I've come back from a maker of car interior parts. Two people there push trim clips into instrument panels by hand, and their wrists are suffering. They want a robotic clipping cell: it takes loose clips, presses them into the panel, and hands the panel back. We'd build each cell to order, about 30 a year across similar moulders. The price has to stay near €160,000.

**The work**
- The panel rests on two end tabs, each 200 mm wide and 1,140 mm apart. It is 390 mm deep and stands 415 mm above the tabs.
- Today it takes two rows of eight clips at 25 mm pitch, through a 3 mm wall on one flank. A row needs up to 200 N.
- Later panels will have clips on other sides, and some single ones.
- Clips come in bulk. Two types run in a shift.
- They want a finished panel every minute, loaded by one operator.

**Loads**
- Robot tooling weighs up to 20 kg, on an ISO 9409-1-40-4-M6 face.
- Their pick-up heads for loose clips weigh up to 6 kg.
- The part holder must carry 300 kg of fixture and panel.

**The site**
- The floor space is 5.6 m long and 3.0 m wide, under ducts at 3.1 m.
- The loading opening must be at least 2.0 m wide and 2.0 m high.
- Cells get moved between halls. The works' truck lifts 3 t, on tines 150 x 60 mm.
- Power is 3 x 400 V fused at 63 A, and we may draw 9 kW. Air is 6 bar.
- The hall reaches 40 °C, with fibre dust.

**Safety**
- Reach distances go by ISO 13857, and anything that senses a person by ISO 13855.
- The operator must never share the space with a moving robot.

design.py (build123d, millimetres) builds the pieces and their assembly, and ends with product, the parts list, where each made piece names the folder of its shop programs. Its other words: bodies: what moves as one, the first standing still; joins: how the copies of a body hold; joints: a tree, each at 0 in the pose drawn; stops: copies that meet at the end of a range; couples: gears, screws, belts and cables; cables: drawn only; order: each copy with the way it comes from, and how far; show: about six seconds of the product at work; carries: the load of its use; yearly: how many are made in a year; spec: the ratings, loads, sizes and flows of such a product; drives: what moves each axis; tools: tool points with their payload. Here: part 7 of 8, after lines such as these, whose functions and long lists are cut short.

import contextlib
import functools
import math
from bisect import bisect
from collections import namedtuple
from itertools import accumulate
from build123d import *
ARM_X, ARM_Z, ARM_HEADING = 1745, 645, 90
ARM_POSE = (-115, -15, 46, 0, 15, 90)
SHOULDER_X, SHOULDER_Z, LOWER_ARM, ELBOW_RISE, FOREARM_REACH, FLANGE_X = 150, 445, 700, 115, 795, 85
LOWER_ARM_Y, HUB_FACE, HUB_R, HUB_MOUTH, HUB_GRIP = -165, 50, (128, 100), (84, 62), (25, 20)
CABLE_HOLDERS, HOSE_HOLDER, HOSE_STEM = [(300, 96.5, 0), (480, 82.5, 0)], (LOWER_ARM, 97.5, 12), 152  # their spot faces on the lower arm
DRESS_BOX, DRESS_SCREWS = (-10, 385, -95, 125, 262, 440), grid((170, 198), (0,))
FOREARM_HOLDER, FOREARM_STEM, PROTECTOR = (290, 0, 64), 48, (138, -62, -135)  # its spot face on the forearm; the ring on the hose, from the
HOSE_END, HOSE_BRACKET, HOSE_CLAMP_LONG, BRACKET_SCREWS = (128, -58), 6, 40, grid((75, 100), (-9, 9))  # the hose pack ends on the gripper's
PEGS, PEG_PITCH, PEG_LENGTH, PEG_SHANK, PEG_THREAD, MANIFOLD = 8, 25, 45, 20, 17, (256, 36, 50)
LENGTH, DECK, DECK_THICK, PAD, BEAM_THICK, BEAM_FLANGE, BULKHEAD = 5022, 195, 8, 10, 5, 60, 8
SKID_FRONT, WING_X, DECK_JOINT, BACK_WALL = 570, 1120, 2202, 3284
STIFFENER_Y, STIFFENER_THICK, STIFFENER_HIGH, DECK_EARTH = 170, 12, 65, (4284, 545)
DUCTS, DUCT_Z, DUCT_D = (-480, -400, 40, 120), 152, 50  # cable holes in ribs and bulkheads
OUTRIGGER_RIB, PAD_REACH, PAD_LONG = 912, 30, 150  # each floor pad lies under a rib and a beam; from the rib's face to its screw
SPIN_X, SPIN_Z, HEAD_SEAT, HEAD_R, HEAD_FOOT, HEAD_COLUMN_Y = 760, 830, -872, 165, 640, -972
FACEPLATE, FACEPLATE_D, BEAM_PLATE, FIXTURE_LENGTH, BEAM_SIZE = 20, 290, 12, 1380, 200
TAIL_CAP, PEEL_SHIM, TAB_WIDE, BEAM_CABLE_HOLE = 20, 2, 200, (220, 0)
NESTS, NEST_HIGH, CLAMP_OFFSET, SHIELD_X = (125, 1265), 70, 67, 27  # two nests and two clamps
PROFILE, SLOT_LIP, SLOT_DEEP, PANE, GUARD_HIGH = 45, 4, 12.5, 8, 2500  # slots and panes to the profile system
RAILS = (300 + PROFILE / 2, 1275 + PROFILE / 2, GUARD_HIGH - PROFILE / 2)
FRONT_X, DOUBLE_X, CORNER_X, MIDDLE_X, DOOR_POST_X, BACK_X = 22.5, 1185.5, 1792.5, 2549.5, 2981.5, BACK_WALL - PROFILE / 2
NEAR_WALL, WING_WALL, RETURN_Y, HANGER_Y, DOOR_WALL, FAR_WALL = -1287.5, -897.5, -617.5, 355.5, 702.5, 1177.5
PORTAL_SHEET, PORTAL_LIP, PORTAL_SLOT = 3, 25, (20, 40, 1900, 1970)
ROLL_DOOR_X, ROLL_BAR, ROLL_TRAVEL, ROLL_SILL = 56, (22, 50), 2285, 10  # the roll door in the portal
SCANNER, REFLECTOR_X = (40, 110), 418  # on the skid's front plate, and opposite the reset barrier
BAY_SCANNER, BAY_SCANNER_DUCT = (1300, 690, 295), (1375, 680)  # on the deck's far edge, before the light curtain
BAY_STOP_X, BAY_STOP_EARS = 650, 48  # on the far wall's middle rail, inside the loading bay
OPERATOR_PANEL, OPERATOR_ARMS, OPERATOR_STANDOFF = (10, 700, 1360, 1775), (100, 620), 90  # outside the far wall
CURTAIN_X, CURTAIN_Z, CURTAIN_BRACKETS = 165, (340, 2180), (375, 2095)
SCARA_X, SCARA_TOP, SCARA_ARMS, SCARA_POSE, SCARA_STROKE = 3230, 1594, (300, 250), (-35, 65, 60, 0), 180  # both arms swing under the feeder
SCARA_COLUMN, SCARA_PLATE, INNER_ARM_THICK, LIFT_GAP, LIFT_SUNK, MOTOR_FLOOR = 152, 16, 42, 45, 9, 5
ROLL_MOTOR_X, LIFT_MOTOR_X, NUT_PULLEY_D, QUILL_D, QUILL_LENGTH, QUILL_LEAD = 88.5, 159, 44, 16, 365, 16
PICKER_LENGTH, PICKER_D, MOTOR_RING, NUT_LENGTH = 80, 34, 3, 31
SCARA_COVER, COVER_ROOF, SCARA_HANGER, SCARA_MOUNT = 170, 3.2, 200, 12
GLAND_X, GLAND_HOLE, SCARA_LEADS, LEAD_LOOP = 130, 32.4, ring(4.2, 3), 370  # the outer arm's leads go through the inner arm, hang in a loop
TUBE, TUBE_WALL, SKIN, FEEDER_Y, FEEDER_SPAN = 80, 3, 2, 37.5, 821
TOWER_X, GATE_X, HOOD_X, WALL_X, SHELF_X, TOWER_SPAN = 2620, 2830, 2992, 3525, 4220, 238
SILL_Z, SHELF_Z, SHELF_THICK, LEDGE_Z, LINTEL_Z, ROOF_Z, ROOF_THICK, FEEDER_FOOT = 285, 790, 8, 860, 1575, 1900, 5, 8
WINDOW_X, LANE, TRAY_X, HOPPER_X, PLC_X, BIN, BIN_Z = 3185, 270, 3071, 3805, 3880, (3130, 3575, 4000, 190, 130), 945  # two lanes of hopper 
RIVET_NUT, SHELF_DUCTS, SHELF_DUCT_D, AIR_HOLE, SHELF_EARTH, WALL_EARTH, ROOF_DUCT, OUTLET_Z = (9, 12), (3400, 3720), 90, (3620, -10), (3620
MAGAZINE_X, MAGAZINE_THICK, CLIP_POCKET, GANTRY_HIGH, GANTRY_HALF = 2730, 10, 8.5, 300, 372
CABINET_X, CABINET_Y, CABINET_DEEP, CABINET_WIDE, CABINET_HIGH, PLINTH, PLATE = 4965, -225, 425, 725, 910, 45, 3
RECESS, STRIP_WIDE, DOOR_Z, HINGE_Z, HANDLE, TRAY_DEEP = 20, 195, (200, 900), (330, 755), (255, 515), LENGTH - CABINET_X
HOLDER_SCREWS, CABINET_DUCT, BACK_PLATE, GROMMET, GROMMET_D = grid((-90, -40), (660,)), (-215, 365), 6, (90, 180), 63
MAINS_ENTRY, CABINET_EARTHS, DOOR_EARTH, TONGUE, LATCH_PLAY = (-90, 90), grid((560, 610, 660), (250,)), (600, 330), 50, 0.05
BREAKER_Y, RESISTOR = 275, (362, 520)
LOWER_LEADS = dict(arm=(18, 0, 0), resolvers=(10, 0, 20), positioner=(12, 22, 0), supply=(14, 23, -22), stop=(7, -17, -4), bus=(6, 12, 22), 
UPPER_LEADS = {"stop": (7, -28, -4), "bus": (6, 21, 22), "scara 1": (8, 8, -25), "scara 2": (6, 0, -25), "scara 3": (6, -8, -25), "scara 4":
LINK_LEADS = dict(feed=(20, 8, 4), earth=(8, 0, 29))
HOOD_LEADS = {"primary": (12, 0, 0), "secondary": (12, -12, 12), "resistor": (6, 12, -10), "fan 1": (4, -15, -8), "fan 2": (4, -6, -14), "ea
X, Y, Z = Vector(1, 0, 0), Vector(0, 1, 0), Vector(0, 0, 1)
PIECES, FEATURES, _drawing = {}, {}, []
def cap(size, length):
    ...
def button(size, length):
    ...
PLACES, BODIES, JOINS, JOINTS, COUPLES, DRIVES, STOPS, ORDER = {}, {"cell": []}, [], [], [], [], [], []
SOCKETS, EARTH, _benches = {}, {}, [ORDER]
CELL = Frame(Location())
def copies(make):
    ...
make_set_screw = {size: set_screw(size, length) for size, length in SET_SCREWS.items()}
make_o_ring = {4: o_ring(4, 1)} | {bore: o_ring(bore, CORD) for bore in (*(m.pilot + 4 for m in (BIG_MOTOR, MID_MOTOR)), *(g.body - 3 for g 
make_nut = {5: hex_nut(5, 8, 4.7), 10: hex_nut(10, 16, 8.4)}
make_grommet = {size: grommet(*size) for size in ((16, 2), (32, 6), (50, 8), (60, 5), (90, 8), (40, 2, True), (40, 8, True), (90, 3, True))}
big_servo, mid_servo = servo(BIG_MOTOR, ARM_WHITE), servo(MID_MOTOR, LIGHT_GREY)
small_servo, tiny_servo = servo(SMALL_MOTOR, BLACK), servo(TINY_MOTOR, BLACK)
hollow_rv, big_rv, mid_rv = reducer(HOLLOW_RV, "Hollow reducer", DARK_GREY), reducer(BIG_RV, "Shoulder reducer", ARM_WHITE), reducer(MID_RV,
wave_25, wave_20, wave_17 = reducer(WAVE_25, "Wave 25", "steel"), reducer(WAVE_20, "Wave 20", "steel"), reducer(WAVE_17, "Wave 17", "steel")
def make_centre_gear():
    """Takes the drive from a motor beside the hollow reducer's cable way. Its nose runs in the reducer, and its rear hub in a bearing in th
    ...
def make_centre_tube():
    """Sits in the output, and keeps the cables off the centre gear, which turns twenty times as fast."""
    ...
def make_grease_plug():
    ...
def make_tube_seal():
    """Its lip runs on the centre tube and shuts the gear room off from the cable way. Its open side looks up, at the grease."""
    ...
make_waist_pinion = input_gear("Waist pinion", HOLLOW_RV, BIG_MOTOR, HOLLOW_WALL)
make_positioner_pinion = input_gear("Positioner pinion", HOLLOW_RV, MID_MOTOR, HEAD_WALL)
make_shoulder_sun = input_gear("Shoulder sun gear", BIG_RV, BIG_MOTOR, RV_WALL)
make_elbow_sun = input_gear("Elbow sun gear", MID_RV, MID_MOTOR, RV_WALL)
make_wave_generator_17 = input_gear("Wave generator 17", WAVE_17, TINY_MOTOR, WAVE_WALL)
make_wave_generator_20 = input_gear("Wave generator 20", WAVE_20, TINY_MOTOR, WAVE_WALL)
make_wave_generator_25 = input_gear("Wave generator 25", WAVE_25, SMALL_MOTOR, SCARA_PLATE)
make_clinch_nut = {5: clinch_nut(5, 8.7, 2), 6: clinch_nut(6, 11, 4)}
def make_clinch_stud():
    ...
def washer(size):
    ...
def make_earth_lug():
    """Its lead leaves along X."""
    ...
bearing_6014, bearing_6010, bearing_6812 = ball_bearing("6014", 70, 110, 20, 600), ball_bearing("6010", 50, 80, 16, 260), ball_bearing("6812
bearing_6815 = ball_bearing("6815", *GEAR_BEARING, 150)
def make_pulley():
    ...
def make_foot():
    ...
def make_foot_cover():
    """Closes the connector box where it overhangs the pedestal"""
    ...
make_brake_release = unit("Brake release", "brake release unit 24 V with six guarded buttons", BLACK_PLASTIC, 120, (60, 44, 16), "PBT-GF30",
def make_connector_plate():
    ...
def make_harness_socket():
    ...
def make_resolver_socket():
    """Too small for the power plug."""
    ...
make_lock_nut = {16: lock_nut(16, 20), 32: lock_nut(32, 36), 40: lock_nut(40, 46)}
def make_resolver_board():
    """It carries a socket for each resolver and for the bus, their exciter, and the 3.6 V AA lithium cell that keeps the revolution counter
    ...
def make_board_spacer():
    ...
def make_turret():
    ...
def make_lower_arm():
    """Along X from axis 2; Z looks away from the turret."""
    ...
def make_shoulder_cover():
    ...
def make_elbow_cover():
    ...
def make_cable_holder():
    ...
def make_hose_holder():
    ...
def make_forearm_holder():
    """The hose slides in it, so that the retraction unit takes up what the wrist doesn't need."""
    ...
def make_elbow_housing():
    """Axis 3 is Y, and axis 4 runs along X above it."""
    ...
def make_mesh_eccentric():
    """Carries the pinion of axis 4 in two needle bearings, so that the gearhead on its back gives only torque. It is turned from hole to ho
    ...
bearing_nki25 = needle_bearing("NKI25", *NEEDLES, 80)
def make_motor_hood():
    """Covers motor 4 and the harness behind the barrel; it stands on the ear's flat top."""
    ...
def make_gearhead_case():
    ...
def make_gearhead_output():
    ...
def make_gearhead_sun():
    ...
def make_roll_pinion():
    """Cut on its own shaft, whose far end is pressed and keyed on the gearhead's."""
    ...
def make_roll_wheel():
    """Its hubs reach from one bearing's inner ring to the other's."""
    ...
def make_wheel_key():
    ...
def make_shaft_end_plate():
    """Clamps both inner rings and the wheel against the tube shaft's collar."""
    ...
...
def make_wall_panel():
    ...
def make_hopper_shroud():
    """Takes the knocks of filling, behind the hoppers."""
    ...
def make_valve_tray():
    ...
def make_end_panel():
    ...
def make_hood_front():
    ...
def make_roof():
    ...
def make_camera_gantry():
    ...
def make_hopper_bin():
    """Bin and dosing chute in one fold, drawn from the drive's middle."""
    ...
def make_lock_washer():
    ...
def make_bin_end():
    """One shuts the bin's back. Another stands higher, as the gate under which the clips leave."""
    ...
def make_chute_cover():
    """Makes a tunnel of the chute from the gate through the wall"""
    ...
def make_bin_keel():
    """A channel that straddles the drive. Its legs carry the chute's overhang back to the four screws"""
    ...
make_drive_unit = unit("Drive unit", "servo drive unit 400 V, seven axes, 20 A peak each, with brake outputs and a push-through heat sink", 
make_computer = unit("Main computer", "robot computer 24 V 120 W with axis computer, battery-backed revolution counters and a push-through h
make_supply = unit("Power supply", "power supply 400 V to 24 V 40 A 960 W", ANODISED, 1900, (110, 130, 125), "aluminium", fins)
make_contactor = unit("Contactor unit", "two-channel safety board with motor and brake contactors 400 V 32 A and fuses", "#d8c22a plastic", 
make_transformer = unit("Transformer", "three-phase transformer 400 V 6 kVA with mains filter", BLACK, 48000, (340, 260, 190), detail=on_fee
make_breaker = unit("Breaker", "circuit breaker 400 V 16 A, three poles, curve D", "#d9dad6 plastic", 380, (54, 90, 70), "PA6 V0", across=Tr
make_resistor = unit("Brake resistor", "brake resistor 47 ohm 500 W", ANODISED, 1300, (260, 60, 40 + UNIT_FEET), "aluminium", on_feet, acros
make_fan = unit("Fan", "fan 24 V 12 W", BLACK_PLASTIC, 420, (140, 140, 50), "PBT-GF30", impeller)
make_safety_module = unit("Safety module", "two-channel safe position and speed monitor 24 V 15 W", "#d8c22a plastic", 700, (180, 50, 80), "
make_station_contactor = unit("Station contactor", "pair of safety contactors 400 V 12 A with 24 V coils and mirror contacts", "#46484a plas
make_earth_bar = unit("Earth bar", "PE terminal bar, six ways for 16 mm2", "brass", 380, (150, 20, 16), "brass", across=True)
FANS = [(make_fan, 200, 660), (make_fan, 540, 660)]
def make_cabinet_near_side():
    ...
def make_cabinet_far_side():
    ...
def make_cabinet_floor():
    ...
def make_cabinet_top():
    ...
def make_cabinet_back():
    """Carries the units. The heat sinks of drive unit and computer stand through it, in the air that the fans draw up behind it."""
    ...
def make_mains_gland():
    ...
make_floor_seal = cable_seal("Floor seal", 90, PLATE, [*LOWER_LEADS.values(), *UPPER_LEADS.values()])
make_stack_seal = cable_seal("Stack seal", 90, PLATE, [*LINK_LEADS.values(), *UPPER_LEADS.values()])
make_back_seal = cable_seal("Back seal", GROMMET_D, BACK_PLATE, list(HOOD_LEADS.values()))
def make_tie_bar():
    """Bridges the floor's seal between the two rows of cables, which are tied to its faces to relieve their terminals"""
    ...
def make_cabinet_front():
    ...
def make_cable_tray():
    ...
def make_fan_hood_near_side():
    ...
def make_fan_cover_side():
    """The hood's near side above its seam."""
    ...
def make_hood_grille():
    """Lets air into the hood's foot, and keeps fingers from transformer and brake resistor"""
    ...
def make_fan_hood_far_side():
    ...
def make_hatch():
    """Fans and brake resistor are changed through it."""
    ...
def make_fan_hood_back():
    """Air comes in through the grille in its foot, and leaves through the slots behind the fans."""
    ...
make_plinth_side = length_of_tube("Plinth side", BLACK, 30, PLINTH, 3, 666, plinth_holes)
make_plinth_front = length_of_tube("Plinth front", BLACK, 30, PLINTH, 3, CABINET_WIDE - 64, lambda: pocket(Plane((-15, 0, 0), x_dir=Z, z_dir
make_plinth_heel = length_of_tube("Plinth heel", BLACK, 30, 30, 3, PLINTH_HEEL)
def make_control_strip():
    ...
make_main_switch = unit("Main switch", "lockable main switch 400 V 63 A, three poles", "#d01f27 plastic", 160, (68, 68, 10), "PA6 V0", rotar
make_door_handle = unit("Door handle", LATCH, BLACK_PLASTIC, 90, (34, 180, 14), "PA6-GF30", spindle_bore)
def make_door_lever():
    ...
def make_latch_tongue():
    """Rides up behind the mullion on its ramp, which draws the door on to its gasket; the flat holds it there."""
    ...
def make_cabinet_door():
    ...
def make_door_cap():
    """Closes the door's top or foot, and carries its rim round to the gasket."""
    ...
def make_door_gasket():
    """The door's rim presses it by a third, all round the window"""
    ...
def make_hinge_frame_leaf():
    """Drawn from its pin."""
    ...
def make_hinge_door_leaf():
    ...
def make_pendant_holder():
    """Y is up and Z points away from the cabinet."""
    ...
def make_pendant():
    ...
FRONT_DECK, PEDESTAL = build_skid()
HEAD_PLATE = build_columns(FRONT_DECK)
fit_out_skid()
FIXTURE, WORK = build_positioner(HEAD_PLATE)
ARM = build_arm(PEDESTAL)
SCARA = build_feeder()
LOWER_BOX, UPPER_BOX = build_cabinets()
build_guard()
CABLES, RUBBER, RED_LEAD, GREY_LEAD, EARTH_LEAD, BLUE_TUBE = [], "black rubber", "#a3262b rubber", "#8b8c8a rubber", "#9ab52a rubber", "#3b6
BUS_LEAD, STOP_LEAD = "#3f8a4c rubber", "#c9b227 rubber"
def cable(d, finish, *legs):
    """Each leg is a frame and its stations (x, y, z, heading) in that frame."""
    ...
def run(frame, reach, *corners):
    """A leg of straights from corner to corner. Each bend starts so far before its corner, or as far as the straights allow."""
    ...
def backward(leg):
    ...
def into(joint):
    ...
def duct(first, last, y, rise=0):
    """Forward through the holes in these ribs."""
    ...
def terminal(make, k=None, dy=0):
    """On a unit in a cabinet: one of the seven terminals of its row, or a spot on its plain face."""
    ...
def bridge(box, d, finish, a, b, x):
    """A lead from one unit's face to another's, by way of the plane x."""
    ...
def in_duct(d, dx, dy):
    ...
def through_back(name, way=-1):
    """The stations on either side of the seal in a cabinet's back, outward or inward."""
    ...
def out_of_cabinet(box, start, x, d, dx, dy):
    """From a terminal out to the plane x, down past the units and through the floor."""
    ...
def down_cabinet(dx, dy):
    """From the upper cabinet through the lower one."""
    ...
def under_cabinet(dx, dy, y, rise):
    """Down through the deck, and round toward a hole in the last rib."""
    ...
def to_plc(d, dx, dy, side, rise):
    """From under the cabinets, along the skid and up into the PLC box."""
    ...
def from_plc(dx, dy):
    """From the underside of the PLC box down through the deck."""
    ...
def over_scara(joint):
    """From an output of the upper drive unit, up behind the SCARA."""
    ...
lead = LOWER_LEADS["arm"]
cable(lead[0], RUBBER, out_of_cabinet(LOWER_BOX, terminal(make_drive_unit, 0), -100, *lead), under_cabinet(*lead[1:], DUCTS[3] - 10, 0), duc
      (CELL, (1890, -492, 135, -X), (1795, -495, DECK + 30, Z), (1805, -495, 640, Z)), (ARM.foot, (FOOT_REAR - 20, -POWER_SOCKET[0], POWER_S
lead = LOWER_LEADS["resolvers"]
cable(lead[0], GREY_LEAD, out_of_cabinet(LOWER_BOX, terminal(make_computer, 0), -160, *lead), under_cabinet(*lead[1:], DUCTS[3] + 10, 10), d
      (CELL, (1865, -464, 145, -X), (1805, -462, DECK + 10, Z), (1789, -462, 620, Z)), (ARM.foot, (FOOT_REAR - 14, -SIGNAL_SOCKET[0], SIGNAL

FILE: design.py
# the hose pack takes air and fieldbus to the gripper's valve bank; while it is on, the safety module holds axes 4 and 6 to 220 each way
cable(48, "#2f3031 rubber", (CELL, (1990, -330, DECK - 20, Z), (1900, -340, 270, Z - 3 * X), (1700, -340, 390, Z - X), (1535, -320, 590, Z), (1545, -200, 860, Z + Y)), (ARM.turret, (-235, -150, 420, Z)),
      (ARM.lower, (-240, LOWER_ARM_Y, 330, Z), (-HOSE_HOLDER[1] - HOSE_STEM - 30, LOWER_ARM_Y - HOSE_HOLDER[2], HOSE_HOLDER[0], Z)), (ARM.elbow, (-330, -110, 250, Z + 0.4 * X), (-160, -10, 465, X), *((DRESS_BOX[0] - 20 + k * HOSE_ENTRY.X, HOSE_WAY[0], DRESS_BOX[5] - 8 + k * HOSE_ENTRY.Z, HOSE_ENTRY) for k in (1, 20)),
      (DRESS_BOX[1], HOSE_WAY[0], DRESS_BOX[4] + HOSE_WAY[1], X)), (ARM.roll, (*FOREARM_HOLDER[:2], FOREARM_HOLDER[2] + FOREARM_STEM + 30, X)),
      (ARM.tool, *((*(Vector(PROTECTOR) + PROTECTOR_WAY * k), PROTECTOR_WAY) for k in (-2, 2)), (*HOSE_END, -HOSE_BRACKET - HOSE_CLAMP_LONG, Z), (*HOSE_END, -HOSE_BRACKET - 8, Z)))
for (d, dx, dy), inlet, finish in zip(TOOL_LEADS, BANK_INLETS, (BLUE_TUBE, BUS_LEAD)):
    cable(d, finish, (ARM.tool, (HOSE_END[0] + dx, HOSE_END[1] + dy, -HOSE_BRACKET - 8, Z), (HOSE_END[0] + dx, HOSE_END[1] + dy, 4, Z), (BANK_INLET_X, *inlet, -X)))
cable(8, BLUE_TUBE, duct(4, 4, DUCTS[1] + 10, 8), (CELL, (2000, -365, 135, Y - X), (1990, -330, DECK - 20, Z)))
cable(5, GREY_LEAD, (CELL, (1862, -255, 425, -Z), (1826, -466, DECK + 20, -Z), (1880, -420, 130, X + Y), (1990, -330, DECK - 20, Z)))
cable(6, GREY_LEAD, (CELL, (1825, -250, 530, -X), (1768, -250, 515, -X), (1710, -250, 530, -X)))  # from the IO block to the valve island's coils
# positioner; one hose takes both air lines and the switches' lead of the clamps through its hollow reducer
bridge(LOWER_BOX, 12, RUBBER, terminal(make_drive_unit, 1), terminal(make_station_contactor, dy=-18), -130)
lead = LOWER_LEADS["positioner"]
cable(lead[0], RUBBER, out_of_cabinet(LOWER_BOX, terminal(make_station_contactor, dy=18), -125, *lead), under_cabinet(*lead[1:], DUCTS[3] + 9, -10), duct(0, 2, DUCTS[3] + 9, -10), duct(3, 6, DUCTS[1] - 10),
      (CELL, (960, -700, DUCT_Z - 30, -Y), (1020, -960, DECK + 20, Z), (960, -1150, 560, Z), (815, -1215, 715, -X)), into("positioner"))
cable(12, BLUE_TUBE, (CELL, (1640, -262, 470, -Z), (1760, -440, 300, X - Z), (1775, -480, DECK, -Z)), duct(5, 6, DUCTS[0]), (CELL, (1000, -720, DUCT_Z, -Y), (1000, -945, DECK + 20, Z), (1000, -1030, 330, Z - Y), (800, -1120, 420, -X), (670, -1110, 640, Z),
      (670, -1052, 778, Z), (SPIN_X, -980, SPIN_Z, Y)), (FIXTURE, (20, 0, -BEAM_SIZE / 2, X), (*BEAM_CABLE_HOLE, -20, Z)))
for x, way in zip(NESTS, (-1, 1)):
    for d, finish, z in ((4, BLUE_TUBE, 20), (4, BLUE_TUBE, 40), (3, GREY_LEAD, 30)):
        cable(d, finish, (FIXTURE, (BEAM_CABLE_HOLE[0] + 3 * way, (30 - z) / 2, -20, Z), (BEAM_CABLE_HOLE[0] + 3 * way, (30 - z) / 2, 0, Z), (BEAM_CABLE_HOLE[0] + 10 * way, 60, z, Y), (x - 30 * way, 145, z, X * way), (x + 10 * way, 145, z, X * way),
                          (x + way * (CLAMP_OFFSET - 14), 32, z, -Y)))
# air, 6 bar: the works' line goes on the lockout valve; then filter, dump valve and pressure switch, and through the skid to the valve island and the feeder
cable(12, BLUE_TUBE, (CELL, (3315, -882.5, 1445, -Y), (3318, -935, 1398, -Z), (3320, -890, 1350, Y)))
cable(12, BLUE_TUBE, (CELL, (3320, -760, 1350, Y), (3320, -745, 1350, Y)))
cable(6, BLUE_TUBE, (CELL, (3320, -655, 1372.5, Z), (3320, -655, 1431, Z)))
cable(28, GREY_LEAD, (CELL, (3320, -690, 1278, -Z), (3320, -585, 1050, -Z), (3320, -575, 340, -Z), (3400, -530, DECK - 20, -Z)))
cable(10, BLUE_TUBE, (CELL, (3400, -530, DECK - 20, -Z)), duct(2, 2, DUCTS[1]), duct(3, 4, DUCTS[1] + 10, 8), (CELL, (1825, -480, DECK + 20, Z), (1720, -330, 390, Z), (1680, -262, 470, Z)))
cable(10, BLUE_TUBE, (CELL, (3400, -530, DECK - 20, -Z), (3385, -440, 110, Y), (3385, -80, 110, Y), (3390, 14, DECK + 15, Z), (*AIR_HOLE, 500, Z), (*AIR_HOLE, SHELF_Z - 30, Z)))
# each of the three hand valves feeds a regulator: two for the trays' purge, the middle one for the picker's ejector
for (_, y, z), (outlet, _), dy, end in zip(REGULATOR_UNITS, AIR_OUTLETS, (-8, 0, 8), ((TRAY_X + 95, LANES[0] + 50, 812, -X), (3480, 120, 812, -X), (TRAY_X + 95, LANES[1] - 50, 812, -X))):
    cable(6, RUBBER, (CELL, (AIR_HOLE[0], AIR_HOLE[1] + dy, SHELF_Z - 30, Z), (AIR_HOLE[0], AIR_HOLE[1] + dy, SHELF_Z + 20, Z), (SKIN_WALL + 215, y, 1150, Z), (SKIN_WALL + 112, y, z - 12, -X)))
    cable(6, RUBBER, (CELL, (SKIN_WALL + 70, y, z + 22, Z), (SKIN_WALL + 60, outlet, 1290, Z)))
    cable(6, BLUE_TUBE, (CELL, (SKIN_WALL + 22, outlet, 1360, Z), (SKIN_WALL, outlet, OUTLET_Z, -X), (3535, outlet, 1330, -Z), (3535, outlet, 920, -Z), end))
cable(6, BLUE_TUBE, (CELL, (3465, 120, SHELF_Z + 40, Z), (3440, FEEDER_Y + 40, 1190, Z), (3390, FEEDER_Y + 130, SCARA_TOP - 75, Y - X)), (SCARA.inner, (150, 95, -85, X)), (SCARA.outer, (120, 0, -190, X - Z)), (SCARA.quill, (0, 0, -20, Z), (0, 0, 0, Z)))
cable(4, GREY_LEAD, (CELL, (3670, FEEDER_Y + 30, 620, -X), (3390, FEEDER_Y + 10, SHELF_Z, Z), (3450, 120, 815, X)))
# SCARA
cable(8, RUBBER, *over_scara("scara 1"), run(CELL, 40, (3428, FEEDER_Y, ROOF_Z - TUBE), (3428, FEEDER_Y, 1945), (3330, FEEDER_Y, 1918), (SCARA_X - 8, FEEDER_Y, 1922), (SCARA_X - 8, FEEDER_Y, ROOF_Z - TUBE)), into("scara 1"))
UNDER_COVER = SCARA_PLATE + SCARA_COVER
for k, (dx, dy), joint, inside in zip((1, 2, 3), SCARA_LEADS, ("scara 2", "scara 3", "scara 4"), ([(26, 0, 138, -Z)], [(40, 18, 140, X), (110, 8, 170, X + 0.3 * Z)], [(26, -16, 138, X - Z), (56, -6, 117, X - 0.3 * Z)])):
    cable(6, RUBBER, *over_scara(f"scara {k + 1}"), (CELL, (3408 - 8 * k, FEEDER_Y + 110, SCARA_TOP - 85, Y - X)),
          (SCARA.inner, (50, 120 + 7 * k, -105, X), (GLAND_X + dx, 60 - dy, -105, -Y), *((GLAND_X + dx, -dy, z, Z) for z in (-35, 20, LEAD_LOOP - 80)), ((GLAND_X + SCARA_ARMS[0]) / 2, -dy, LEAD_LOOP + dx, X)),
          (SCARA.outer, (dx, dy, UNDER_COVER + 32, -Z), (dx, dy, UNDER_COVER - 15, -Z), *inside), into(joint))

# feeder: hoppers, trays and cameras
for y, (_, at, z) in zip(LANES, WALL_UNITS):
    way = math.copysign(1, y)
    cable(8, RUBBER, (CELL, (SKIN_WALL + 35, at + 100 * way, z - 80, -Z), (3640, y + 130 * way, 1100, -Z), (3760, y + 120 * way, 860, X - Z), (3800, y + 68 * way, 840, -Y * way)))
    cable(8, RUBBER, (CELL, (SHELF_DUCTS[1], FEEDER_Y + 22 * way, SHELF_Z - SHELF_THICK - 20, Z), (SHELF_DUCTS[1], FEEDER_Y + 22 * way, SHELF_Z + 10, Z), (3770, FEEDER_Y + 50 * way, 1100, Z), (3770, FEEDER_Y + 30 * way, 1300, Z), (SKIN_WALL + 70, at - 100 * way, z - 50, -X)))
    cable(6, GREY_LEAD, (CELL, (3670, FEEDER_Y + 20 * way, 640, -X), (3400, FEEDER_Y + 20 * way, SHELF_Z, Z), (3290, y - 60 * way, 830, -X), (TRAY_X + 95, y, 830, -X)))
    cable(6, GREY_LEAD, (CELL, (3670, FEEDER_Y + 12 * way, 600, -X), (3415, FEEDER_Y + 20 * way, SHELF_Z, Z), (3430, FEEDER_Y + 18 * way, SKIN_TOP, Z), (3400, FEEDER_Y + 70 * way, 1935, Y * way - X), (3300, y, 1914, -X), (3215, y, 1914, -X), (3165, y, 2150, Z), (TRAY_X + 45, y, 2260, -X)))
cable(6, GREY_LEAD, (CELL, (3670, FEEDER_Y - 60, 560, -X), (2920, -190, 560, -X), (2670, -254, 760, Z), (2670, -254, 1610, Z), (TOWER_X + 38, -254, 1660, -X)))
# the PLC box: its supply, and to each cabinet a two-channel stop line and the fieldbus
for name, finish, start, x, *way in (("supply", RUBBER, terminal(make_contactor, 0), -205, -9, -7), ("stop", STOP_LEAD, terminal(make_contactor, -1), -180, -6, 9), ("bus", BUS_LEAD, terminal(make_computer, 1), -175, 8, -8)):
    lead = LOWER_LEADS[name]
    cable(lead[0], finish, out_of_cabinet(LOWER_BOX, start, x, *lead), to_plc(*lead, *way))
for name, finish, start, x, *way in (("stop", STOP_LEAD, terminal(make_contactor, -1), -180, 3, 13), ("bus", BUS_LEAD, terminal(make_computer, 1), -175, 12, 2)):
    lead = UPPER_LEADS[name]
    cable(lead[0], finish, out_of_cabinet(UPPER_BOX, start, x, *lead), down_cabinet(*lead[1:]), to_plc(*lead, *way))
# guard: light curtain, both scanners, stop button in the bay, reset barrier, roll door with the lamps, operator panel, guard lock and the valves
cable(6, RUBBER, from_plc(-20, -12), duct(2, 6, DUCTS[2] - 12), (CELL, (1040, -500, DUCT_Z, -Y), (1040, -945, DECK + 10, Z), (1120, -1120, 240, X - Y), (1373, -1245, CURTAIN_Z[0], Z)))
cable(6, RUBBER, from_plc(-20, 0), duct(2, 6, DUCTS[2]), (CELL, (1030, 350, DUCT_Z, Y), (1030, 660, DECK + 10, Z), (1150, 900, 240, X + Y), (1373, 1135, CURTAIN_Z[0], Z)))
cable(6, RUBBER, from_plc(-12, -12), duct(2, 6, DUCTS[2] - 6, -11), (CELL, (OUTRIGGER_RIB + BULKHEAD / 2, DUCTS[2], DUCT_Z - 11, -X), (SKID_FRONT + BULKHEAD + 4, *SCANNER, -X)))
cable(6, RUBBER, from_plc(-4, 18), duct(2, 5, DUCTS[3] - 4, -16), (CELL, (1420, 400, 110, Y), (BAY_SCANNER_DUCT[0], BAY_SCANNER_DUCT[1] - 70, 110, Y), (*BAY_SCANNER_DUCT, DECK - 20, Z), (*BAY_SCANNER_DUCT, DECK + 35, Z),
                                                                      (BAY_SCANNER[0] + BULKHEAD + 4, *BAY_SCANNER[1:], -X)))
cable(5, STOP_LEAD, from_plc(5, 18), duct(2, 6, DUCTS[3] - 3, 15), (CELL, (1045, 350, DUCT_Z, Y), (1042, 672, DECK + 10, Z)),
      run(CELL, 40, (950, 1040, 235), (BAY_STOP_X, FAR_WALL - 36, 235), (BAY_STOP_X, FAR_WALL - 36, RAILS[1] - 34)))
cable(5, RUBBER, from_plc(-12, 12), duct(2, 6, DUCTS[2], 12), (CELL, (1020, -500, DUCT_Z, -Y), (1005, -975, DECK + 10, Z), (900, -1160, 230, -X), (500, -1160, 230, -X), (418, -1245, 310, Z)))
SLOT_Y, SLOT_Z, GUIDE_X = FAR_WALL - HALF - sum(PORTAL_SLOT[:2]) / 2, sum(PORTAL_SLOT[2:]) / 2, ROLL_DOOR_X + 16
cable(10, RUBBER, from_plc(-11, 0), duct(2, 6, DUCTS[2] + 6, -12), (CELL, (1020, 350, DUCT_Z - 20, Y), (1020, 680, DECK + 10, Z), (900, 1060, 260, -X + 0.3 * Y)),
      run(CELL, 50, (600, SLOT_Y, 260), (150, SLOT_Y, 260), (150, SLOT_Y, SLOT_Z - 20), (GUIDE_X, SLOT_Y, SLOT_Z - 20)))
for x, dz, y, z in ((128, 20, 1110, 2325), (136, 0, 720, 2364)):
    cable(5, GREY_LEAD, run(CELL, 25, (GUIDE_X, SLOT_Y, SLOT_Z + dz), (x, SLOT_Y, SLOT_Z + dz), (x, SLOT_Y, 2240), (x, y, 2290), (x, y, z)))
cable(4, GREY_LEAD, from_plc(2, -8), duct(2, 2, DUCTS[2] + 10, 12), duct(3, 4, DUCTS[1] - 2, 12), (CELL, (1790, -505, DECK + 10, Z), (1790, -620, 215, -Y), (CORNER_X, -870, 320, Z), (CORNER_X, -870, GUARD_HIGH - 10, Z), (CORNER_X, WING_WALL + 6, GUARD_HIGH + 12, -Y)))
cable(8, RUBBER, from_plc(-20, 12), duct(2, 6, DUCTS[2] + 12), (CELL, (1010, 350, DUCT_Z, Y), (1005, 650, DECK + 10, Z)), run(CELL, 40, (1120, 1000, 260), (1120, 1225, 260), (1120, 1225, 1240), (440, 1225, 1240)))
cable(28, "#2f3031 rubber", (CELL, (440, 1225, 1240, -X), (300, 1225, 1305, Z - X), (170, 1222, 1490, Z - 0.7 * X), (85, FAR_WALL + HALF + OPERATOR_STANDOFF, 1592, Y)))
cable(6, GREY_LEAD, (CELL, (3670, 200, 520, -X), (3400, 330, 280, -Z), (3380, 450, 215, Y)), run(CELL, 30, (3300, 670, 300), (3300, 670, 2440), (1835, 670, 2440), (1835, 650, 1500), (1835, DOOR_WALL - 20, 1500)))
cable(5, GREY_LEAD, (CELL, (3670, -130, 520, -X), (3400, -260, 280, -Z), (3370, -400, 215, -Y), (3300, -570, 420, Z), (3300, -580, 1280, Z), (3310, -635, 1325, -Y)))
cable(5, GREY_LEAD, (CELL, (3670, -140, 520, -X), (3400, -270, 280, -Z), (3376, -406, 215, -Y), (3306, -564, 420, Z), (3306, -574, 1400, Z), (3315, -630, 1455, -Y)))
cable(5, GREY_LEAD, from_plc(10, -8), duct(2, 2, DUCTS[2], 12), duct(3, 4, DUCTS[1] + 6, -10), (CELL, (1822, -492, DECK + 20, Z), (1850, -290, 360, Z), (1850, -255, 425, Z)))
# inside the cabinets: the works' cable, the upper cabinet's feed, and the earth leads
ENTRY_X, ENTRY_Z = MAINS_ENTRY
cable(24, RUBBER, run(LOWER_BOX, 120, (ENTRY_X, CABINET_WIDE + 32, ENTRY_Z), (ENTRY_X, 70, ENTRY_Z), (-145, 146, 745), (-RECESS, 146, 745)))
d, u, v = in_duct(*LINK_LEADS["feed"])
cable(d, RUBBER, run(LOWER_BOX, 100, (-RECESS, 170, 745), (-130, 170, 745), (u, v, 800), (u, v, CABINET_HIGH + 20)),
      run(UPPER_BOX, 100, (u, v, -10), (u, v, 260), (-145, 146, 400), (-145, 146, 745), (-RECESS, 146, 745)))
cable(8, EARTH_LEAD, run(LOWER_BOX, 40, (ENTRY_X, CABINET_WIDE - 20, ENTRY_Z), (ENTRY_X, 640, ENTRY_Z), (-330, 490, 245), terminal(make_earth_bar, dy=60)))
d, u, v = in_duct(*LINK_LEADS["earth"])
cable(d, EARTH_LEAD, run(LOWER_BOX, 40, terminal(make_earth_bar, dy=-36), (-165, v, 245), (-135, v, 780), (u, v, 850), (u, v, CABINET_HIGH + 5)),
      run(UPPER_BOX, 40, (u, v, -5), (u, v, 245), terminal(make_earth_bar, dy=-36)))
d, u, v = in_duct(*LOWER_LEADS["earth"])
cable(d, EARTH_LEAD, backward(EARTH["lower"][2]), (LOWER_BOX, (u, v, 90, -Z), (u, v, -3, -Z), (-300, 440, -25, Y - X), (-620, 620, -30, -X)), (CELL, (DECK_EARTH[0], 440, DECK + 10, Y)), EARTH["skid"])
cable(5, EARTH_LEAD, (CELL, (3670, 220, 740, -X)), EARTH["feeder"])
cable(5, EARTH_LEAD, (CELL, (3670, -40, 660, -X), (SHELF_DUCTS[0] - 12, FEEDER_Y - 12, SHELF_Z, Z), (3480, -70, 860, X)), EARTH["wall"])
for level, box in (("lower", LOWER_BOX), ("upper", UPPER_BOX)):
    cable(5, EARTH_LEAD, (box, (*terminal(make_earth_bar, dy=36), X), (-370, 490, 190, Y - Z)), EARTH[level][0])
    cable(5, EARTH_LEAD, backward(EARTH[level][1]), (box, (-250, 680, 40, X), (-60, 670, 245, X + Z)), EARTH[level + " door"])  # its loop is still slack with the door wide open
    d, dy, dz = HOOD_LEADS["earth"]
    y, z = GROMMET[0] + dy, GROMMET[1] + dz
    cable(d, EARTH_LEAD, run(box, 25, terminal(make_earth_bar, dy=-60), (-360, 370, 245), (-360, 330, z), (-360, y, z), (-470, y, z), (-520, 150, 345), (-520, 600, 345), (-520, 680, 250)), EARTH[level + " hood"])
    # power: main switch, breaker, transformer, contactors, drive unit; the 24 V supply and its loads; the brake resistor
    cable(12, RUBBER, (box, (-RECESS, 120, 745, -X), (-110, 100, 640, -Z), (-200, BREAKER_Y, 390, -Z), (-349, BREAKER_Y, 310, -X)))
    cable(12, RUBBER, (box, (-349, BREAKER_Y, 250, X), (-300, 170, 190, -Y), *through_back("primary"), (-500, 192, 180, Y)))
    cable(12, RUBBER, (box, (-540, 192, 220, -Y), *through_back("secondary", 1), (-330, 130, 250, Z), (-350, 140, 345, Z)))
    cable(12, RUBBER, (box, (-350, 260, 495, Z), (-330, 290, 580, Z)))
    cable(6, RUBBER, (box, (-350, 120, 495, Z), (-350, 130, 635, Z)))
    cable(8, RED_LEAD, (box, (-330, 160, 635, -Z), (-330, 150, 495, -Z)))
    bridge(box, 6, RED_LEAD, terminal(make_supply, 2), terminal(make_computer, -3), -185)
    cable(6, RUBBER, (box, (-380, 240, 600, -Y), (-385, 30, 520, -Z), (-385, 30, 250, -Z), (-375, 70, 185, Y - Z), *through_back("resistor"), (-500, 130, 330, Z), (-548, 170, 480, Y + Z), (-548, RESISTOR[0] - 130, RESISTOR[1], Y)))
    for k, (_, y, z) in enumerate(FANS):  # up the hood's near side and over the fans, away from the resistor
        side = 42 + 6 * k
        cable(4, RED_LEAD, (box, (-350, 100, 635, -Z), (-365, side, 540, -Z), (-365, side, 240, -Z), *through_back(f"fan {k + 1}")),
              run(box, 25, (-490 - 6 * k, side + 20, 230), (-490 - 6 * k, side + 20, 800 + 6 * k), (-555, 110, 800 + 6 * k), (-555, y - 40, 800 + 6 * k), (-555, y - 40, z + 70)))
    # control: the strip's stop button and mode switch to the contactors; the computer to the drive unit and the safety module; that to the contactors; their brake and enable lines to the drive unit
    bridge(box, 7, STOP_LEAD, Vector(-RECESS, 70, 645), terminal(make_contactor, -3), -200)
    bridge(box, 6, BUS_LEAD, terminal(make_computer, 3), terminal(make_drive_unit, 3), -160)
    bridge(box, 6, BUS_LEAD, terminal(make_computer, -1), terminal(make_safety_module, dy=70), -185)
    bridge(box, 7, STOP_LEAD, terminal(make_safety_module, dy=-70), terminal(make_contactor, 3), -250)
    bridge(box, 7, STOP_LEAD, terminal(make_contactor, 2), terminal(make_drive_unit, 2), -160)
bridge(LOWER_BOX, 5, STOP_LEAD, terminal(make_contactor, 1), terminal(make_station_contactor), -195)
# the pendant: through its socket in the strip, stop button and enabling switch go to the contactors, and its data to the computer
cable(10, "#c8202a rubber", (LOWER_BOX, (-50, -33, 582, -Z), (-35, -35, 90, -Z), (40, -15, -30, X + Y), (85, 170, 60, Z), (85, 170, 370, Z), (4, 100, 440, -X)))
cable(5, STOP_LEAD, (LOWER_BOX, (-RECESS, 96, 440, -X), (*terminal(make_contactor, -2), -X)))
bridge(LOWER_BOX, 6, BUS_LEAD, Vector(-RECESS, 104, 440), terminal(make_computer, -2), -60)

TOOL_REACH, CLIP_FLANGE, WORK_TILT = FLANGE_X + ADAPTOR_THICK + MANIFOLD[2] + PEG_LENGTH, 2.3, -45
MAGAZINE_TOP = Vector(MAGAZINE_X, FEEDER_Y, LEDGE_Z + 8 + LIFT_GAP + MAGAZINE_THICK)


def corner(a, b, opposite):
    """The angle between the sides a and b of a triangle."""
    return math.degrees(math.acos((a * a + b * b - opposite * opposite) / (2 * a * b)))


def bearing(x, y):
    return math.degrees(math.atan2(y, x))


def arm_to(*angles):
    return {f"axis {n}": round(angle - drawn, 3) for n, angle, drawn in zip(range(1, 7), angles, ARM_POSE)}


def arm_over(point, normal, height):
    """The pegs' tips stand so high over a face, square to it, with their row along Y."""
    wrist, fore = point + normal * (height + TOOL_REACH) - Vector(ARM_X, 0, ARM_Z + SHOULDER_Z), math.hypot(FOREARM_REACH, ELBOW_RISE)
    out, waist = math.hypot(wrist.X, wrist.Y) - SHOULDER_X, (bearing(wrist.X, wrist.Y) - ARM_HEADING + 180) % 360 - 180
    shoulder = 90 - bearing(out, wrist.Z) - corner(LOWER_ARM, far := math.hypot(out, wrist.Z), fore)
    elbow = 90 + bearing(FOREARM_REACH, ELBOW_RISE) - corner(LOWER_ARM, fore, far)
    forearm = Rot(0, 0, ARM_HEADING + waist) * Rot(0, shoulder + elbow, 0)
    pegs = (forearm.inverse() * Pos(-normal)).position
    roll, tilt = bearing(-pegs.Z, pegs.Y), pegs.get_angle(X)
    row = ((forearm * Rot(roll, 0, 0) * Rot(0, tilt, 0)).inverse() * Pos(Y)).position
    return arm_to(waist, shoulder, elbow, roll, tilt, (bearing(row.Y, row.Z) + 90) % 180)


def at_seat(seat, height):
    """Over a row of holes in the tilted work."""
    place = Plane(Pos(SPIN_X, 0, SPIN_Z) * Rot(0, WORK_TILT, 0) * Pos(-SPIN_X, 0, -SPIN_Z) * WORK.on(seat).place)
    return arm_over(place.origin, place.z_dir, height)


def scara_over(x, y, down, turn=0):
    far = math.hypot(SCARA_X - x, y - FEEDER_Y)
    shoulder, elbow = bearing(SCARA_X - x, y - FEEDER_Y) - corner(SCARA_ARMS[0], far, SCARA_ARMS[1]), 180 - corner(*SCARA_ARMS, far)
    return {f"scara {n}": round(value - drawn, 2) for n, value, drawn in zip(range(1, 5), (shoulder, elbow, down, turn), SCARA_POSE)}


FOLDED, TRAY, POCKET = (-40, 62, 0, 65, 90), (TRAY_X, LANES[1]), (MAGAZINE_X, FEEDER_Y + PEG_ROW[-1][0])
PARKED, PAST_TOWER = arm_to(-83, -10, 55, 0, 45, 90), arm_over(MAGAZINE_TOP + 80 * Y, Z, 150)  # behind the light curtain; where the end peg clears the tower
PICKER_Z = SCARA.quill.at(0, 0, QUILL_LENGTH + PICKER_LENGTH).Z + SCARA_POSE[2]  # with the quill drawn right up
TO_TRAY, TO_POCKET = PICKER_Z - (SHELF_Z + make_sorting_tray.size[2] - 15 + CLIP_FLANGE), PICKER_Z - (MAGAZINE_TOP.Z + CLIP_FLANGE)
SHOW = [(scara_over(*TRAY, 30) | {"roll door": 1000}, 0.5), (scara_over(*TRAY, TO_TRAY, 60) | {"roll door": ROLL_TRAVEL}, 0.65), (PARKED, 0.3), (PAST_TOWER, 0.25),
        (arm_over(MAGAZINE_TOP, Z, 20), 0.2), (arm_over(MAGAZINE_TOP, Z, CLIP_FLANGE), 0.15), (arm_over(MAGAZINE_TOP, Z, 20), 0.1), (PAST_TOWER | scara_over(*TRAY, 30, 60), 0.2), (arm_to(-75, *FOLDED), 0.5),
        (arm_to(75, *FOLDED) | scara_over(*POCKET, 30, -90) | {"positioner": WORK_TILT}, 0.9), (at_seat(CLIP_SEATS[0], 80) | scara_over(*POCKET, TO_POCKET, -90), 0.4), (at_seat(CLIP_SEATS[0], CLIP_FLANGE), 0.2),
        (at_seat(CLIP_SEATS[0], 80) | scara_over(*POCKET, 30, -90), 0.2), (arm_to(75, *FOLDED) | scara_over(*TRAY, 30), 0.4), (arm_to(-75, *FOLDED) | {"positioner": 0}, 0.9), (PARKED, 0.3),
        ({"roll door": 0, "clamp 1": 90, "clamp 2": 90}, 1.15)]

if __name__ == "__main__":
    assembly = Compound(children=[
        *copies(make_o_ring[4]),  # O-ring 4x1
        *copies(make_o_ring[114]),  # O-ring 114x2
        *copies(make_o_ring[84]),  # O-ring 84x2
        *copies(make_o_ring[197]),  # O-ring 197x2
        *copies(make_o_ring[157]),  # O-ring 157x2
        *copies(make_o_ring[127]),  # O-ring 127x2
        *copies(make_nut[5]),  # Nut M5
        *copies(make_nut[10]),  # Nut M10
        *copies(make_grommet[(16, 2)]),  # Grommet 16x2
        *copies(make_grommet[(32, 6)]),  # Grommet 32x6
        *copies(make_grommet[(50, 8)]),  # Grommet 50x8
        *copies(make_grommet[(60, 5)]),  # Grommet 60x5
        *copies(make_grommet[(90, 8)]),  # Grommet 90x8
        *copies(make_grommet[(40, 2, True)]),  # Blind grommet 40x2
        *copies(make_grommet[(40, 8, True)]),  # Blind grommet 40x8
        *copies(make_grommet[(90, 3, True)]),  # Blind grommet 90x3
        *copies(make_slot_grommet),  # Slot grommet
        *copies(big_servo.stator),  # Stator 2500
        *copies(big_servo.rotor),  # Rotor 2500
        *copies(big_servo.bearing),  # Motor bearing 2500
        *copies(big_servo.brake),  # Brake 2500
        *copies(big_servo.resolver),  # Resolver 2500
        *copies(big_servo.cap),  # Motor cap 2500
        *copies(mid_servo.stator),  # Stator 1300
        *copies(mid_servo.rotor),  # Rotor 1300
        *copies(mid_servo.bearing),  # Motor bearing 1300
        *copies(mid_servo.brake),  # Brake 1300
        *copies(mid_servo.resolver),  # Resolver 1300
        *copies(mid_servo.cap),  # Motor cap 1300
        *copies(small_servo.stator),  # Stator 400
        *copies(small_servo.rotor),  # Rotor 400
        *copies(small_servo.bearing),  # Motor bearing 400
        *copies(small_servo.brake),  # Brake 400
        *copies(small_servo.resolver),  # Resolver 400
        *copies(small_servo.cap),  # Motor cap 400
        *copies(tiny_servo.stator),  # Stator 200
        *copies(tiny_servo.rotor),  # Rotor 200
        *copies(tiny_servo.bearing),  # Motor bearing 200
        *copies(tiny_servo.brake),  # Brake 200
        *copies(tiny_servo.resolver),  # Resolver 200
        *copies(tiny_servo.cap),  # Motor cap 200
        *copies(tiny_servo.plug),  # Angle plug 200
        *copies(hollow_rv.case),  # Hollow reducer case
        *copies(hollow_rv.output),  # Hollow reducer output
        *copies(big_rv.case),  # Shoulder reducer case
        *copies(big_rv.output),  # Shoulder reducer output
        *copies(mid_rv.case),  # Elbow reducer case
        *copies(mid_rv.output),  # Elbow reducer output
        *copies(wave_25.case),  # Wave 25 case
        *copies(wave_25.output),  # Wave 25 output
        *copies(wave_20.case),  # Wave 20 case
        *copies(wave_20.output),  # Wave 20 output
        *copies(wave_17.case),  # Wave 17 case
        *copies(wave_17.output),  # Wave 17 output
        *copies(make_centre_gear),  # Centre gear
        *copies(make_centre_tube),  # Centre tube
        *copies(make_grease_plug),  # Grease plug
        *copies(make_tube_seal),  # Tube seal
        *copies(make_waist_pinion),  # Waist pinion
        *copies(make_positioner_pinion),  # Positioner pinion
        *copies(make_shoulder_sun),  # Shoulder sun gear
        *copies(make_elbow_sun),  # Elbow sun gear
        *copies(make_wave_generator_17),  # Wave generator 17
        *copies(make_wave_generator_20),  # Wave generator 20
        *copies(make_wave_generator_25),  # Wave generator 25
        *copies(make_clinch_nut[5]),  # Clinch nut M5
        *copies(make_clinch_nut[6]),  # Clinch nut M6
        *copies(make_clinch_stud),  # Clinch stud M5
        *copies(make_earth_lug),  # Earth lug
        *copies(bearing_6014.outer),  # Bearing 6014 outer
        *copies(bearing_6014.inner),  # Bearing 6014 inner
        *copies(bearing_6010.outer),  # Bearing 6010 outer
        *copies(bearing_6010.inner),  # Bearing 6010 inner
        *copies(bearing_6812.outer),  # Bearing 6812 outer
        *copies(bearing_6812.inner),  # Bearing 6812 inner
        *copies(bearing_6815.outer),  # Bearing 6815 outer
        *copies(bearing_6815.inner),  # Bearing 6815 inner
        *copies(make_pulley),  # Pulley 24
        *copies(make_foot),  # Foot
        *copies(make_foot_cover),  # Foot cover
        *copies(make_brake_release),  # Brake release
        *copies(make_resolver_socket),  # Resolver socket
        *copies(make_connector_plate),  # Connector plate
        *copies(make_harness_socket),  # Harness socket
        *copies(make_lock_nut[16]),  # Lock nut M16
        *copies(make_lock_nut[32]),  # Lock nut M32
        *copies(make_lock_nut[40]),  # Lock nut M40
        *copies(make_resolver_board),  # Resolver board
        *copies(make_board_spacer),  # Board spacer
        *copies(make_turret),  # Turret
        *copies(make_lower_arm),  # Lower arm
        *copies(make_shoulder_cover),  # Shoulder cover
        *copies(make_elbow_cover),  # Elbow cover
        *copies(make_cable_holder),  # Cable holder
        *copies(make_hose_holder),  # Hose holder
        *copies(make_forearm_holder),  # Forearm holder
        *copies(make_elbow_housing),  # Elbow housing
        *copies(make_motor_hood),  # Motor hood
        *copies(make_gearhead_case),  # Gearhead case
        *copies(make_gearhead_output),  # Gearhead output
        *copies(make_gearhead_sun),  # Gearhead sun
        *copies(make_mesh_eccentric),  # Mesh eccentric
        *copies(bearing_nki25.outer),  # Bearing NKI25 outer
        *copies(bearing_nki25.inner),  # Bearing NKI25 inner
        *copies(make_roll_pinion),  # Roll pinion
        *copies(make_roll_wheel),  # Roll wheel
        *copies(make_wheel_key),  # Wheel key
        *copies(make_shaft_end_plate),  # Shaft end plate
        *copies(make_bearing_shim),  # Bearing shim
        *copies(make_tube_shaft),  # Tube shaft
        *copies(make_bearing_cap),  # Bearing cap
        *copies(make_lip_seal),  # Lip seal
        *copies(make_forearm),  # Forearm
        *copies(make_belt_cover),  # Belt cover
        *copies(make_cable_cover),  # Cable cover
        *copies(make_motor_plate),  # Motor plate
        *copies(make_wave_input_shaft),  # Wave input shaft
        *copies(make_wrist_belt),  # Wrist belt
        *copies(make_tilt_housing),  # Tilt housing
        *copies(make_hand_plate),  # Hand plate
        *copies(make_tilt_cap),  # Tilt cap
        *copies(make_wrist_stub),  # Wrist stub
        *copies(make_tool_flange),  # Tool flange
        *copies(make_tool_dowel),  # Dowel 6x16
        *copies(make_round_pin),  # Round pin
        *copies(make_diamond_pin),  # Diamond pin
        *copies(make_gripper_adaptor),  # Gripper adaptor
        *copies(make_manifold),  # Manifold
        *copies(make_peg),  # Peg
        *copies(make_valve_bank),  # Valve bank
        *copies(make_hose_bracket),  # Hose bracket
        *copies(make_hose_clamp),  # Hose clamp
        *copies(make_hose_protector),  # Hose protector
        *copies(make_dress_spacer),  # Dress spacer
        *copies(make_dress_plate),  # Dress plate
        *copies(make_retraction_box),  # Retraction box
        *copies(make_wing_beam_near),  # Wing beam near
        *copies(make_wing_beam_far),  # Wing beam far
        *copies(make_rear_beam_near),  # Rear beam near
        *copies(make_rear_beam_far),  # Rear beam far
        *copies(make_front_beam),  # Front beam
        *copies(make_front_plate),  # Front plate
        *copies(make_front_bulkhead),  # Front bulkhead
        *copies(make_middle_bulkhead),  # Middle bulkhead
        *copies(make_end_plate),  # End plate
        *copies(make_front_rib),  # Front rib
        *copies(make_outrigger_rib),  # Outrigger rib
        *copies(make_rear_rib),  # Rear rib
        *copies(make_stiffener),  # Stiffener

        *copies(make_splice),  # Splice
        *copies(make_front_tunnel),  # Front tunnel
        *copies(make_rear_tunnel),  # Rear tunnel
        *copies(make_floor_pad),  # Floor pad
        *copies(make_levelling_screw),  # Levelling screw
        *copies(make_door_guide),  # Door guide
        *copies(make_scanner),  # Floor scanner
        *copies(make_scanner_stand),  # Scanner stand
        *copies(make_front_deck),  # Front deck
        *copies(make_arm_deck),  # Arm deck
        *copies(make_middle_deck),  # Middle deck
        *copies(make_rear_deck),  # Rear deck
        *copies(make_deck_hatch),  # Deck hatch
        *copies(make_pedestal),  # Pedestal
        *copies(make_pedestal_plate),  # Pedestal plate
        *copies(make_valve_island),  # Valve island
        *copies(make_tool_io),  # Tool IO block
        *copies(make_valve_panel),  # Valve panel
        *copies(make_head_column),  # Head column
        *copies(make_tail_column),  # Tail column
        *copies(make_head_cap),  # Head cap
        *copies(make_head_plate),  # Head plate
        *copies(make_guard_ring),  # Guard ring
        *copies(make_head_hood),  # Head hood
        *copies(make_tail_cap),  # Tail cap
        *copies(make_peel_shim),  # Peel shim
        *copies(make_pillow_block),  # Pillow block
        *copies(make_pillow_insert),  # Pillow insert
        *copies(make_faceplate),  # Faceplate
        *copies(make_beam_flange),  # Beam flange
        *copies(make_beam_end),  # Beam end
        *copies(make_tail_journal),  # Tail journal
        *copies(make_swing_clamp),  # Swing clamp
        *copies(make_clamp_arm),  # Clamp arm
        *copies(make_fixture_beam),  # Fixture beam
        *copies(make_nest),  # Nest
        *copies(make_fixture_end),  # Fixture end
        *copies(make_panel_carrier),  # Panel carrier
        *copies(make_panel_skin),  # Panel skin
        *copies(make_anvil),  # Anvil
        *copies(make_anvil_plate),  # Anvil plate
        *copies(make_anvil_foot),  # Anvil foot
        *copies(make_high_anvil_post),  # High anvil post
        *copies(make_low_anvil_post),  # Low anvil post
        *copies(make_floor_post),  # Floor post
        *copies(make_double_floor_post),  # Double floor post
        *copies(make_deck_post),  # Deck post
        *copies(make_double_deck_post),  # Double deck post
        *copies(make_low_post),  # Low post
        *copies(make_door_stile),  # Door stile
        *copies(make_hanger),  # Hanger
        *copies(make_rail[1118]),  # Rail 1118
        *copies(make_rail[562]),  # Rail 562
        *copies(make_rail[345]),  # Rail 345
        *copies(make_rail[667]),  # Rail 667
        *copies(make_rail[235]),  # Rail 235
        *copies(make_rail[430]),  # Rail 430
        *copies(make_rail[1144]),  # Rail 1144
        *copies(make_rail[1275]),  # Rail 1275
        *copies(make_rail[928]),  # Rail 928
        *copies(make_rail[145]),  # Rail 145
        *copies(make_gap_guard),  # Gap guard
        *copies(make_slot_nut),  # Slot nut
        *copies(make_rail_anchor),  # Rail anchor
        *copies(make_foot_bracket),  # Foot bracket
        *copies(make_post_cap),  # Post cap
        *copies(make_beacon),  # Beacon
        *copies(make_portal_column_near),  # Portal column near
        *copies(make_portal_column_far),  # Portal column far
        *copies(make_bay_lamp),  # Bay lamp
        *copies(make_warning_lamp),  # Warning lamp
        *copies(make_portal_header),  # Portal header
        *copies(make_roll_door),  # Roll door
        *copies(make_roll_door_bar),  # Roll door bar
        *copies(make_curtain_bracket),  # Curtain bracket
        *copies(make_curtain_sender),  # Light curtain sender
        *copies(make_curtain_receiver),  # Light curtain receiver
        *copies(make_sign_plate),  # Sign plate
        *copies(make_air_filter),  # Filter regulator
        *copies(make_lockout),  # Lockout valve
        *copies(make_dump_valve),  # Dump valve
        *copies(make_pressure_switch),  # Pressure switch
        *copies(make_air_panel),  # Air panel
        *copies(make_operator_panel),  # Operator panel
        *copies(make_reset_barrier),  # Reset barrier
        *copies(make_reflector),  # Reflector
        *copies(make_bay_stop),  # Bay stop
        *copies(make_door_track),  # Door track
        *copies(make_door_trolley),  # Door trolley
        *copies(make_door_grip),  # Door grip
        *copies(make_track_cap),  # Track cap
        *copies(make_door_peg),  # Door peg
        *copies(make_guard_lock),  # Guard lock
        *copies(make_lock_tongue),  # Lock tongue
        *copies(make_scara_column),  # SCARA column
        *copies(make_scara_base_plate),  # SCARA base plate
        *copies(make_scara_inner_arm),  # SCARA inner arm
        *copies(make_scara_outer_arm),  # SCARA outer arm
        *copies(make_scara_lift_plate),  # SCARA lift plate
        *copies(make_motor_ring),  # Motor ring
        *copies(make_spacer),  # Spacer
        *copies(make_scara_cover),  # SCARA cover
        *copies(make_lead_gland),  # Lead gland
        *copies(make_insert),  # Insert M4
        *copies(make_scara_belt_guard),  # SCARA belt guard
        *copies(make_nut_ring),  # Nut ring
        *copies(make_spline_nut),  # Spline nut
        *copies(make_screw_nut),  # Screw nut
        *copies(make_quill),  # Quill
        *copies(make_nut_pulley),  # Pulley 48
        *copies(make_roll_belt),  # Roll belt
        *copies(make_lift_belt),  # Lift belt
        *copies(make_clip_picker),  # Clip picker
        *copies(make_rivet_nut),  # Rivet nut
        *copies(make_gate_post),  # Gate post
        *copies(make_wall_post),  # Wall post
        *copies(make_shelf_post),  # Shelf post
        *copies(make_hood_post),  # Hood post
        *copies(make_side_beam),  # Side beam
        *copies(make_cross_beam),  # Cross beam
        *copies(make_roof_beam),  # Roof beam
        *copies(make_hood_beam),  # Hood beam
        *copies(make_tower_beam),  # Tower beam
        *copies(make_tower_bar),  # Tower bar
        *copies(make_feeder_foot),  # Feeder foot
        *copies(make_sorting_tray),  # Sorting tray
        *copies(make_hopper_drive),  # Hopper drive
        *copies(make_camera),  # Sorting camera
        *copies(make_check_camera),  # Check camera
        *copies(make_hopper_control),  # Hopper controller
        *copies(make_lane_regulator),  # Lane regulator
        *copies(make_lane_valve),  # Lane valve
        *copies(make_plc_box),  # PLC box
        *copies(make_ejector),  # Picker ejector
        *copies(make_shelf),  # Shelf
        *copies(make_eyebolt),  # Eyebolt
        *copies(make_ledge),  # Ledge
        *copies(make_magazine),  # Magazine
        *copies(make_clip),  # Clip
        *copies(make_scara_mount),  # SCARA mount
        *copies(make_scara_hanger),  # SCARA hanger
        *copies(make_tower_cap),  # Tower cap
        *copies(make_lower_side_panel),  # Lower side panel
        *copies(make_upper_side_panel),  # Upper side panel
        *copies(make_wall_panel),  # Wall panel
        *copies(make_valve_tray),  # Valve tray
        *copies(make_end_panel),  # End panel
        *copies(make_hood_front),  # Hood front
        *copies(make_roof),  # Roof
        *copies(make_camera_gantry),  # Camera gantry
        *copies(make_hopper_bin),  # Hopper bin
        *copies(make_lock_washer),  # Lock washer
        *copies(make_bin_end),  # Bin end
        *copies(make_chute_cover),  # Chute cover
        *copies(make_bin_keel),  # Bin keel
        *copies(make_hopper_shroud),  # Hopper shroud
        *copies(make_drive_unit),  # Drive unit
        *copies(make_computer),  # Main computer
        *copies(make_supply),  # Power supply
        *copies(make_contactor),  # Contactor unit
        *copies(make_safety_module),  # Safety module
        *copies(make_station_contactor),  # Station contactor
        *copies(make_earth_bar),  # Earth bar
        *copies(make_transformer),  # Transformer
        *copies(make_breaker),  # Breaker
        *copies(make_resistor),  # Brake resistor
        *copies(make_fan),  # Fan
        *copies(make_cabinet_near_side),  # Cabinet near side
        *copies(make_cabinet_far_side),  # Cabinet far side
        *copies(make_cabinet_floor),  # Cabinet floor
        *copies(make_cabinet_top),  # Cabinet top
        *copies(make_cabinet_back),  # Cabinet back
        *copies(make_mains_gland),  # Mains gland
        *copies(make_floor_seal),  # Floor seal
        *copies(make_stack_seal),  # Stack seal
        *copies(make_back_seal),  # Back seal
        *copies(make_tie_bar),  # Tie bar
        *copies(make_cabinet_front),  # Cabinet front
        *copies(make_cable_tray),  # Cable tray
        *copies(make_fan_hood_near_side),  # Fan hood near side
        *copies(make_fan_hood_far_side),  # Fan hood far side
        *copies(make_hatch),  # Hatch
        *copies(make_fan_hood_back),  # Fan hood back
        *copies(make_hood_grille),  # Hood grille
        *copies(make_fan_cover_side),  # Fan cover side
        *copies(make_plinth_side),  # Plinth side
        *copies(make_plinth_front),  # Plinth front
        *copies(make_plinth_heel),  # Plinth heel
        *copies(make_control_strip),  # Control strip
        *copies(make_main_switch),  # Main switch
        *copies(make_door_handle),  # Door handle
        *copies(make_door_lever),  # Door lever
        *copies(make_latch_tongue),  # Latch tongue
        *copies(make_cabinet_door),  # Cabinet door
        *copies(make_door_cap),  # Door cap
        *copies(make_door_gasket),  # Door gasket
        *copies(make_hinge_frame_leaf),  # Hinge frame leaf
        *copies(make_hinge_door_leaf),  # Hinge door leaf
        *copies(make_pendant_holder),  # Pendant holder
        *copies(make_pendant),  # Pendant
        *copies(washer(6)),  # Washer M6
        *copies(make_pane['Pane 1118x930']),  # Pane 1118x930
        *copies(make_pane['Pane 1118x1135']),  # Pane 1118x1135
        *copies(make_pane['Pane 562x930']),  # Pane 562x930
        *copies(make_pane['Pane 562x1135']),  # Pane 562x1135
        *copies(make_pane['Pane 345x930']),  # Pane 345x930
        *copies(make_pane['Pane 345x1135']),  # Pane 345x1135
        *copies(make_pane['Pane 430x930']),  # Pane 430x930
        *copies(make_pane['Pane 430x1135']),  # Pane 430x1135
        *copies(make_pane['Pane 667x930']),  # Pane 667x930
        *copies(make_pane['Pane 667x1135']),  # Pane 667x1135
        *copies(make_pane['Pane 235x1034']),  # Pane 235x1034
        *copies(make_pane['Pane 235x1135']),  # Pane 235x1135
        *copies(make_pane['Pane 235x930']),  # Pane 235x930
        *copies(make_pane['Infill 928x165']),  # Infill 928x165
        *copies(make_pane_pad),  # Pane pad
        *copies(washer(8)),  # Washer M8
        *copies(washer(10)),  # Washer M10
        *copies(make_pane['Pane 1118x1060']),  # Pane 1118x1060
        *copies(button(5, 8)),  # Button screw M5x8
        *copies(button(6, 12)),  # Button screw M6x12
        *copies(button(8, 14)),  # Button screw M8x14
        *copies(button(8, 16)),  # Button screw M8x16
        *copies(button(8, 18)),  # Button screw M8x18
        *copies(button(8, 20)),  # Button screw M8x20
        *copies(cap(3, 10)),  # Cap screw M3x10
        *copies(cap(3, 14)),  # Cap screw M3x14
        *copies(cap(4, 10)),  # Cap screw M4x10
        *copies(cap(4, 25)),  # Cap screw M4x25
        *copies(cap(5, 8)),  # Cap screw M5x8
        *copies(cap(5, 12)),  # Cap screw M5x12
        *copies(cap(5, 16)),  # Cap screw M5x16
        *copies(cap(5, 20)),  # Cap screw M5x20
        *copies(cap(5, 30)),  # Cap screw M5x30
        *copies(cap(5, 50)),  # Cap screw M5x50
        *copies(cap(5, 60)),  # Cap screw M5x60
        *copies(cap(6, 16)),  # Cap screw M6x16
        *copies(cap(6, 25)),  # Cap screw M6x25
        *copies(cap(6, 35)),  # Cap screw M6x35
        *copies(cap(6, 55)),  # Cap screw M6x55
        *copies(cap(8, 25)),  # Cap screw M8x25
        *copies(cap(8, 35)),  # Cap screw M8x35
        *copies(cap(8, 65)),  # Cap screw M8x65
        *copies(cap(10, 30)),  # Cap screw M10x30
        *copies(cap(10, 40)),  # Cap screw M10x40
        *copies(cap(12, 20)),  # Cap screw M12x20
        *copies(cap(12, 40)),  # Cap screw M12x40
        *copies(cap(16, 55)),  # Cap screw M16x55
        *copies(make_set_screw[3]),  # Set screw M3
        *copies(make_set_screw[5]),  # Set screw M5
        *copies(make_set_screw[8]),  # Set screw M8
    ])

product = {
    "name": "Robotic plastics clipping cell",
    "yearly": 30,

    "pieces": {title: PIECES[title] for title in PLACES},
    "bodies": BODIES,
    "joins": JOINS,
    "joints": JOINTS,  # each range is the machine's own; in the cell, the safety modules' zones keep arm and SCARA off guard and frame
    "stops": STOPS,
    "couples": COUPLES,
    "drives": DRIVES,
    "tools": [
        {"on": "Tool flange-1", "at": ARM.tool.at(0, 0, MANIFOLD[2]), "payload_kg": 20},
        {"on": "Quill-1", "at": SCARA.quill.at(0, 0, QUILL_LENGTH + PICKER_LENGTH), "payload_kg": 6},
        {"on": "Fixture beam-1", "at": FIXTURE.at(FIXTURE_LENGTH / 2, 0, 0), "payload_kg": 300},
    ],
